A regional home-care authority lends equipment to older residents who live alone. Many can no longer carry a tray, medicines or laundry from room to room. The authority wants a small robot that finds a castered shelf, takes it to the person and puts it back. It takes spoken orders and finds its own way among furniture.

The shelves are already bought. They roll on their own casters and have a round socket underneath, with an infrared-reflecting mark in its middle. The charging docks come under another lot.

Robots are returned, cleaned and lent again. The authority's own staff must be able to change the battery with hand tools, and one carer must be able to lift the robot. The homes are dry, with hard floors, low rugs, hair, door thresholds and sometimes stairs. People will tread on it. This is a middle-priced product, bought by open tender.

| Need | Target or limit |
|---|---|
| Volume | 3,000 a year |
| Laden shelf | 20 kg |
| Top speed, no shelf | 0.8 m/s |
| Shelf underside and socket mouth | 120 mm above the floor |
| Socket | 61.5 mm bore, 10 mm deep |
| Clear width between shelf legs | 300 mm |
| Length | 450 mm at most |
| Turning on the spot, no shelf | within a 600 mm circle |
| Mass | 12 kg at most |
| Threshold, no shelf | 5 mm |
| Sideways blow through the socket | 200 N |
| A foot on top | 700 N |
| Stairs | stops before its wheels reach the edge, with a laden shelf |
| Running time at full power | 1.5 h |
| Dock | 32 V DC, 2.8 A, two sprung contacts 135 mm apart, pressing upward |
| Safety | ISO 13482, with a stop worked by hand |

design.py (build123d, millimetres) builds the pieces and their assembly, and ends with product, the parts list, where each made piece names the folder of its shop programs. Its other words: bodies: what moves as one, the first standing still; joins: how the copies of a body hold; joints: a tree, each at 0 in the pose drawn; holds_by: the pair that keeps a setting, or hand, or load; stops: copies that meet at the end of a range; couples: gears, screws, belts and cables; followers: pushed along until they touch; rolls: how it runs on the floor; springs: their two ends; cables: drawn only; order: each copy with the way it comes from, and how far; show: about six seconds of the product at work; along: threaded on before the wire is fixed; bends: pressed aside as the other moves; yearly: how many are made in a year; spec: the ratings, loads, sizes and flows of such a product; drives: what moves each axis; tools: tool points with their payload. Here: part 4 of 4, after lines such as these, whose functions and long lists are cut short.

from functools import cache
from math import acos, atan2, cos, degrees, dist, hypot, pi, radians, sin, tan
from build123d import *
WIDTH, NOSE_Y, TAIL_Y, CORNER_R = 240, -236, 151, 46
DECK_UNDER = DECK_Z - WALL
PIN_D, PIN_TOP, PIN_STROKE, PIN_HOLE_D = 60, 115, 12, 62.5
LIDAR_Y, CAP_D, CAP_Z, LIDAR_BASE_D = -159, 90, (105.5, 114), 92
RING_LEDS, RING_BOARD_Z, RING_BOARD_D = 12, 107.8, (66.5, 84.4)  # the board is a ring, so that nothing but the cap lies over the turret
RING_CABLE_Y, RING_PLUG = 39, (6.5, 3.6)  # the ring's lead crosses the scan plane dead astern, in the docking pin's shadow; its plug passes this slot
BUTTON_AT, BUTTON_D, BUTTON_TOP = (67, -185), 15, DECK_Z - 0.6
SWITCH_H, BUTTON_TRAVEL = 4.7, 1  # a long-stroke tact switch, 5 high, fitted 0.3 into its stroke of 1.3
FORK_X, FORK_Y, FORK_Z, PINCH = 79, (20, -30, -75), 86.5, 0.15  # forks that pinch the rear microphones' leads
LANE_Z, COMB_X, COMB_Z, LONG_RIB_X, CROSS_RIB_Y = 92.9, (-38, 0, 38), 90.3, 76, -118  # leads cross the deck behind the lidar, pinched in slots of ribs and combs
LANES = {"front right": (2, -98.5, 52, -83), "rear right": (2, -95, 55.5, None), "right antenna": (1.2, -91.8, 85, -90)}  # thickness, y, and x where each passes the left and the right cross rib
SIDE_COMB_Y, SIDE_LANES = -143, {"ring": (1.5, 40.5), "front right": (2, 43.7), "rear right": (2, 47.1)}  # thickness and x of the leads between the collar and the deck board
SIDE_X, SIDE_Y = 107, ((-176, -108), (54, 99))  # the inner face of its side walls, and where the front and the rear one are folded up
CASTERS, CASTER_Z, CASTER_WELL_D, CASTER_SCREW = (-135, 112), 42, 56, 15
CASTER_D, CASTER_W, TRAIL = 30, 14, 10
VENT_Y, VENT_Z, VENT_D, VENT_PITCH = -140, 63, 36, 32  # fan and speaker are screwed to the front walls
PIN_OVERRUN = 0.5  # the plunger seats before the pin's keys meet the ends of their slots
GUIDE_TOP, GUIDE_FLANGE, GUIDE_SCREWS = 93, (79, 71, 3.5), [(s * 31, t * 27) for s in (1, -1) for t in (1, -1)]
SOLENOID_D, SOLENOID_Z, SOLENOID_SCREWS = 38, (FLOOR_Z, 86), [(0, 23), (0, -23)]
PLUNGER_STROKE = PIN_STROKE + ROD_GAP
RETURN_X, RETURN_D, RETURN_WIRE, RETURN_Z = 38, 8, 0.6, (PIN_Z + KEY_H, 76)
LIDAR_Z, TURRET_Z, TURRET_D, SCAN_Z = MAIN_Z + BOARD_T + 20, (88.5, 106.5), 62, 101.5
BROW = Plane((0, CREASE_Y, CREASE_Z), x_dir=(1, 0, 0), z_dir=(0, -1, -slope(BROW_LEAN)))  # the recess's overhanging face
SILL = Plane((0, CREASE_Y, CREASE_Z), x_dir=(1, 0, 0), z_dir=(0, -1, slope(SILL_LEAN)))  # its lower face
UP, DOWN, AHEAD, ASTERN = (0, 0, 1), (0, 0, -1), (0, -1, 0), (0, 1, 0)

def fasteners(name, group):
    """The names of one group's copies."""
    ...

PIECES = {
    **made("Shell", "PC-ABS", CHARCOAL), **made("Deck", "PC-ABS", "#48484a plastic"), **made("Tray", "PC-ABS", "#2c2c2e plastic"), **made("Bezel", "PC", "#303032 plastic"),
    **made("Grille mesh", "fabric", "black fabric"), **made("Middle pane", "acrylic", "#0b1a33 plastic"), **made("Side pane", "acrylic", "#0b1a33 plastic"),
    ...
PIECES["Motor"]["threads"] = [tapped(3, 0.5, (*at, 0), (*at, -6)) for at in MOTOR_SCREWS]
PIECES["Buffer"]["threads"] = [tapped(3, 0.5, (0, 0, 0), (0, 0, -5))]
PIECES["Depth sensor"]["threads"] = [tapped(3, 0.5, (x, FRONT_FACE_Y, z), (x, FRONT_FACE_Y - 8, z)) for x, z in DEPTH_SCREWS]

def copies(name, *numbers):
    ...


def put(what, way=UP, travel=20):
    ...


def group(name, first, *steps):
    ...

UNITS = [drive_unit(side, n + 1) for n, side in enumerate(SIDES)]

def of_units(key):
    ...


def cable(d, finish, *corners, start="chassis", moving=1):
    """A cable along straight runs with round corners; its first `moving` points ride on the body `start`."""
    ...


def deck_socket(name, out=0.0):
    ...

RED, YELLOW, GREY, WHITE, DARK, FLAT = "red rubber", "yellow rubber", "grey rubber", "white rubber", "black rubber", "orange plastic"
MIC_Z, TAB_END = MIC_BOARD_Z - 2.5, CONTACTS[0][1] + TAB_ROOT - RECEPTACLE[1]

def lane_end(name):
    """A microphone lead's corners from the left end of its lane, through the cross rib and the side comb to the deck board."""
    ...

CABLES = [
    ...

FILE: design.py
    cable(
        1.5, WHITE, (-9, LIDAR_Y + 34, RING_BOARD_Z - 0.8), (0, LIDAR_Y + RING_CABLE_Y, RING_BOARD_Z - 0.8), (0, LIDAR_Y + RING_CABLE_Y, 88), (SIDE_LANES["ring"][1], LIDAR_Y + RING_CABLE_Y, 88),
        (SIDE_LANES["ring"][1], deck_socket("ring")[1], 88), deck_socket("ring"),
    ),
    cable(2, GREY, (102, -163, MIC_Z), (102, -152, MIC_Z), deck_socket("front left")),
    cable(2, GREY, (-102, -163, MIC_Z), (-102, -156, MIC_Z), (LANES["front right"][3], -138, 89), (LANES["front right"][3], CROSS_RIB_Y - 6, LANE_Z), (LANES["front right"][3], LANES["front right"][1], LANE_Z), *lane_end("front right")),
    cable(2, GREY, (78, 128, MIC_Z), (71.5, 128, MIC_Z), (71.5, 100, 88), (FORK_X, 60, 89), (FORK_X, -116, 89), deck_socket("rear left", 10), deck_socket("rear left")),
    cable(
        2, GREY, (-78, 128, MIC_Z), (-71.5, 128, MIC_Z), (-71.5, 100, 88), (-FORK_X, 60, 89), (-FORK_X, LANES["rear right"][1], 89), (-64, LANES["rear right"][1], 90.3), (-50, LANES["rear right"][1], LANE_Z),
        *lane_end("rear right"),
    ),
]
SILL_OUT, BROW_OUT = [round(v, 4) for v in SILL.z_dir], [round(v, 4) for v in BROW.z_dir]

product = {
    "name": "Kachaka home shelf-carrying robot",
    "yearly": 3000,
    "pieces": PIECES,
    "bodies": {
        "chassis": ["Floor plate-1"],
        **{name: parts for unit in UNITS for name, parts in unit["bodies"].items()},
        "pin": ["Docking pin-1", "Pin window-1", "Shelf sensor board-1", *fasteners("Long board screw", "shelf sensor")], "plunger": ["Solenoid plunger-1"],
        "lidar rotor": ["Lidar rotor-1"], "fan rotor": ["Fan rotor-1"], "button": ["Tact plunger-1", "Button-1"],
        "front fork": ["Caster fork-1"], "front roller": ["Caster wheel-1"], "rear fork": ["Caster fork-2"], "rear roller": ["Caster wheel-2"],
    },
    "joins": [
        *of_units("joins"),
        *([part, "Shell-1", "glue"] for part in ("Bezel-1", "Rear camera glass-1", *copies("Grille mesh", 1, 2))),
        *([part, "Bezel-1", "glue"] for part in ("Middle pane-1", "Front camera glass-1", "Lamp lens-1", *copies("Side pane", 1, 2))),
        ["Light ring-1", "Lidar cap-1", "glue"], ["Lidar cap-1", "Lidar base-1", "glue"], ["Pin cushion-1", "Floor plate-1", "glue"],
        ["Pin window-1", "Docking pin-1", "glue"],  # a peelable adhesive, since the shelf sensor lies under the window
        ["Thermal pad-1", "Heat sink-1", "glue"],  # the pad is only tacky; the sink's screws press it
        *([f"Microphone gasket-{n}", f"Microphone board-{n}", "glue"] for n in range(1, 5)), *([antenna, "Deck-1", "glue"] for antenna in copies("Antenna", 1, 2)),
        ["Foam pad-1", "Battery cradle-1", "glue"], ["Foam pad-2", "Battery cradle-1", "glue"], ["Foam pad-3", "Battery strap-1", "glue"],
        *([nut, sheet, "press"] for name, sheet in (("front caster", "Caster bridge-1"), ("rear caster", "Battery cradle-1")) for nut in fasteners("Clinch nut", name)),
        *([f"Tab receptacle-{n}", f"Charging contact-{n}", "press"] for n in (1, 2)),
        ["Computing module-1", "Main board-1", "solder"], ["Stop receiver-1", "Power board-1", "solder"], ["Tact switch-1", "Deck board-1", "solder"], ["Button-1", "Tact plunger-1", "rests"],
    ],
    "joints": [
        *of_units("joints"),
        {"name": "solenoid", "type": "slide", "on": "chassis", "moves": "plunger", "at": [0, 0, SOLENOID_Z[1]], "axis": UP, "range": [0, PLUNGER_STROKE]},
        {"name": "docking pin", "type": "slide", "on": "chassis", "moves": "pin", "at": [0, 0, GUIDE_TOP], "axis": UP, "range": [0, PIN_STROKE + PIN_OVERRUN]},
        {"name": "lidar", "type": "hinge", "on": "chassis", "moves": "lidar rotor", "at": [0, LIDAR_Y, TURRET_Z[0]], "axis": UP},
        {"name": "fan", "type": "hinge", "on": "chassis", "moves": "fan rotor", "at": [SIDE_X - 5, VENT_Y, VENT_Z], "axis": [1, 0, 0]},
        {"name": "button", "type": "slide", "on": "chassis", "moves": "button", "at": [*BUTTON_AT, DECK_UNDER], "axis": UP, "range": [-BUTTON_TRAVEL, 0], "holds_by": ["Tact plunger-1", "Tact switch-1"]},
        *(joint for end, y in zip(("front", "rear"), CASTERS) for joint in (
            {"name": f"{end} swivel", "type": "hinge", "on": "chassis", "moves": f"{end} fork", "at": [0, y, 35], "axis": UP},
            {"name": f"{end} roller", "type": "hinge", "on": f"{end} fork", "moves": f"{end} roller", "at": [0, y + TRAIL, CASTER_D / 2], "axis": [1, 0, 0]},
        )),
    ],
    "stops": [
        *of_units("stops"),
        {"joint": "docking pin", "at": 0, "between": ["Docking pin-1", "Pin cushion-1"]}, {"joint": "docking pin", "at": PIN_STROKE + PIN_OVERRUN, "between": ["Docking pin-1", "Pin guide-1"]},
        {"joint": "button", "at": 0, "between": ["Button-1", "Deck-1"]}, {"joint": "button", "at": -BUTTON_TRAVEL, "between": ["Tact plunger-1", "Tact switch-1"]},
    ],
    "couples": of_units("couples"),
    "followers": [{"joint": "docking pin", "between": ["Docking pin-1", "Solenoid plunger-1"], "toward": -1}],
    "bends": of_units("bends"),
    "springs": [
        *of_units("springs"),
        *({"copy": f"Return spring-{n}", "from": ["chassis", [s * RETURN_X, 0, RETURN_Z[1]]], "to": ["pin", [s * RETURN_X, 0, RETURN_Z[0]]]} for n, s in ((1, 1), (2, -1))),
    ],
    "drives": [
        *of_units("drives"),
        # Springs and weight ask 8.4 N at the start of the stroke and 12.2 N at its end, where the seated plunger holds 30 N at 2 W
        {"joint": "solenoid", "by": ["Solenoid-1", "Solenoid plunger-1"], "rated": 8, "peak": 20, "speed": 60},
        {"joint": "lidar", "by": ["Lidar-1", "Lidar rotor-1"], "rated": 0.003, "peak": 0.008, "speed": 3600},
        {"joint": "fan", "by": ["Fan-1", "Fan rotor-1"], "rated": 0.0005, "peak": 0.001, "speed": 30000},
    ],
    "tools": [{"on": "Pin guide-1", "at": [0, 0, PIN_TOP], "payload_kg": 20}],
    "rolls": {"along": AHEAD, "wheels": [["left wheel", "Tyre-1"], ["right wheel", "Tyre-2"], ["front roller", "Caster wheel-1"], ["rear roller", "Caster wheel-2"]]},
    "cables": CABLES,
    "order": [
        {"put": ["Floor plate-1"]},
        put(copies("Pivot fork", 1, 2), DOWN), put(fasteners("M4x12 screw", "forks")),
        put(["Fan-1", "Fan rotor-1"], (-1, 0, 0)), put(fasteners("M3x14 screw", "fan"), (-1, 0, 0)), put("Speaker-1", (1, 0, 0)), put(fasteners("M3x14 screw", "speaker"), (1, 0, 0), 28),
        group(
            "front caster", "Caster bridge-1", put(fasteners("Clinch nut", "front caster"), UP, 5),
            put(["Caster plate-1", "Caster fork-1", "Caster wheel-1"], DOWN), put(fasteners("M3x6 screw", "front caster"), DOWN, 8),
        ),
        put("@front caster", UP, 40), put(fasteners("M4x8 screw", "bridge")),
        *of_units("order"), put(fasteners("M4x8 screw", "towers"), UP, 65),
        put(fasteners("Standoff 20", "floor")),
        put("Pin cushion-1"), put(["Solenoid-1", "Solenoid plunger-1"]), put(fasteners("M3x8 screw", "solenoid"), UP, 60),
        put("Docking pin-1", UP, 70), put("Shelf sensor board-1"), put(fasteners("Long board screw", "shelf sensor")), put("Pin window-1"), put(copies("Return spring", 1, 2), UP, 10),
        group("guide", "Pin guide-1", put(copies("Slot switch", 1, 2), UP, 40), put(fasteners("Long board screw", "slot switches"))),
        put("@guide", UP, 90), put(fasteners("M4x8 screw", "guide"), UP, 70),
        put(fasteners("Standoff 12", "cradle")),
        group(
            "cradle", "Battery cradle-1", put(fasteners("Clinch nut", "rear caster"), UP, 5),
            put(["Caster plate-2", "Caster fork-2", "Caster wheel-2"], DOWN), put(fasteners("M3x6 screw", "rear caster"), DOWN, 8), put(copies("Foam pad", 1, 2)),
        ),
        put("@cradle", UP, 50), put(fasteners("M3x8 screw", "cradle")), put("Battery-1", UP, 50),
        group("strap", "Battery strap-1", put("Foam pad-3", DOWN, 60)), put("@strap", UP, 65), put(fasteners("M3x8 screw", "strap"), UP, 70),
        group("rear carrier", "Rear carrier-1", put("Camera-2", ASTERN), put(fasteners("M2x5 screw", "rear camera"), ASTERN)),
        put("@rear carrier", ASTERN), put(fasteners("M3x8 screw", "rear carrier"), UP, 65),
        group("main board", "Main board-1", put("Computing module-1"), group("sink", "Heat sink-1", put("Thermal pad-1", DOWN)), put("@sink"), put(fasteners("M3x8 screw", "sink"), DOWN)),
        put("@main board", UP, 45), put(fasteners("M3x8 screw", "main board")),
        group(
            "front carrier", "Front carrier-1", put("Depth sensor-1", AHEAD), put(fasteners("M3x8 screw", "depth sensor"), ASTERN), put(["Camera-1", "Lamp board-1"], AHEAD),
            put(fasteners("M2x5 screw", "front camera") + fasteners("M2x5 screw", "lamp"), AHEAD),
        ),
        put("@front carrier", AHEAD, 25), put(fasteners("M3x8 screw", "front carrier"), UP, 35),
        # The three ribbons are latched now, while their sockets lie open from above
        put(fasteners("Standoff 20", "lidar")), put(["Lidar-1", "Lidar rotor-1"]), put(fasteners("M3x8 screw", "lidar"), UP, 45),
        put(fasteners("Standoff 50", "power board") + fasteners("Standoff 50", "lead clips"), UP, 55), group("power board", "Power board-1", put("Stop receiver-1")), put("@power board"), put(fasteners("M3x8 screw", "power board")),
        # The dock's harness is laid on the tray, whole; its one plug comes up through the pan's open corner, and the clips close over the leads last
        *(group(f"contact {n}", f"Charging contact-{n}", put(f"Tab receptacle-{n}", AHEAD, 8)) for n in (1, 2)),
        group("tray", "Tray-1", put(copies("Drop sensor", 1, 2, 3, 4)), put("@contact 1"), put("@contact 2"), put(fasteners("Long board screw", "drop sensors") + fasteners("Contact screw", "contacts"))),
        put("@tray", DOWN, 95), put(fasteners("M3x8 screw", "tray"), DOWN), put(copies("Lead clip", 1, 2)), put(fasteners("M3x8 screw", "lead clips")),
        group("bezel", "Bezel-1", put(["Middle pane-1", *copies("Side pane", 1, 2)], SILL_OUT, 4), put(["Front camera glass-1", "Lamp lens-1"], BROW_OUT, 18)),
        group("shell", "Shell-1", put("@bezel", ASTERN), put("Rear camera glass-1", ASTERN, 5), put("Grille mesh-1", (-1, 0, 0)), put("Grille mesh-2", (1, 0, 0))),
        put("@shell", UP, 100), put(fasteners("M3x8 screw", "shell")),
        group("cap", "Lidar cap-1", put("Light ring-1", UP, 6), put("Ring board-1", DOWN), put(fasteners("Short board screw", "ring"), DOWN), put("Lidar base-1", DOWN)),
        group("deck board", "Deck board-1", put(["Tact switch-1", "Tact plunger-1"])),
        *(group(f"microphone {n}", f"Microphone board-{n}", put(f"Microphone gasket-{n}", UP, 5)) for n in range(1, 5)),
        group(
            "deck", "Deck-1", put("@cap"), put(fasteners("Long board screw", "lidar base"), DOWN), put(["Button-1", *copies("Antenna", 1, 2)], DOWN), put("@deck board", DOWN),
            put(fasteners("Long board screw", "deck board"), DOWN), *(put(f"@microphone {n}", DOWN) for n in range(1, 5)), put(fasteners("Long board screw", "microphones"), DOWN),
        ),
        put("@deck", UP, 40), put(fasteners("Deck screw", "deck"), DOWN, 85),
    ],
    "show": [
        {"move": {"roll": 180, "lidar": 720, "fan": 1440}, "seconds": 1.6},
        {"move": {"solenoid": PLUNGER_STROKE, "lidar": 1080, "fan": 2160}, "light": True, "seconds": 0.7},
        {"move": {"roll": 420, "lidar": 1980, "fan": 3960}, "seconds": 2},
        {"move": {"solenoid": 0, "lidar": 2340, "fan": 4680}, "seconds": 0.7},
        {"move": {"roll": 300, "lidar": 2880, "fan": 5760}, "seconds": 1.2},
    ],
    "spec": {
        "size": [WIDTH, TAIL_Y - NOSE_Y, PIN_TOP], "grams": 10000, "volts": 25.2, "watts": 70,
        "loads": [{"on": "Docking pin-1", "newtons": 200, "way": ASTERN, "at": [0, -PIN_D / 2, PIN_TOP - 5]}],
    },
}
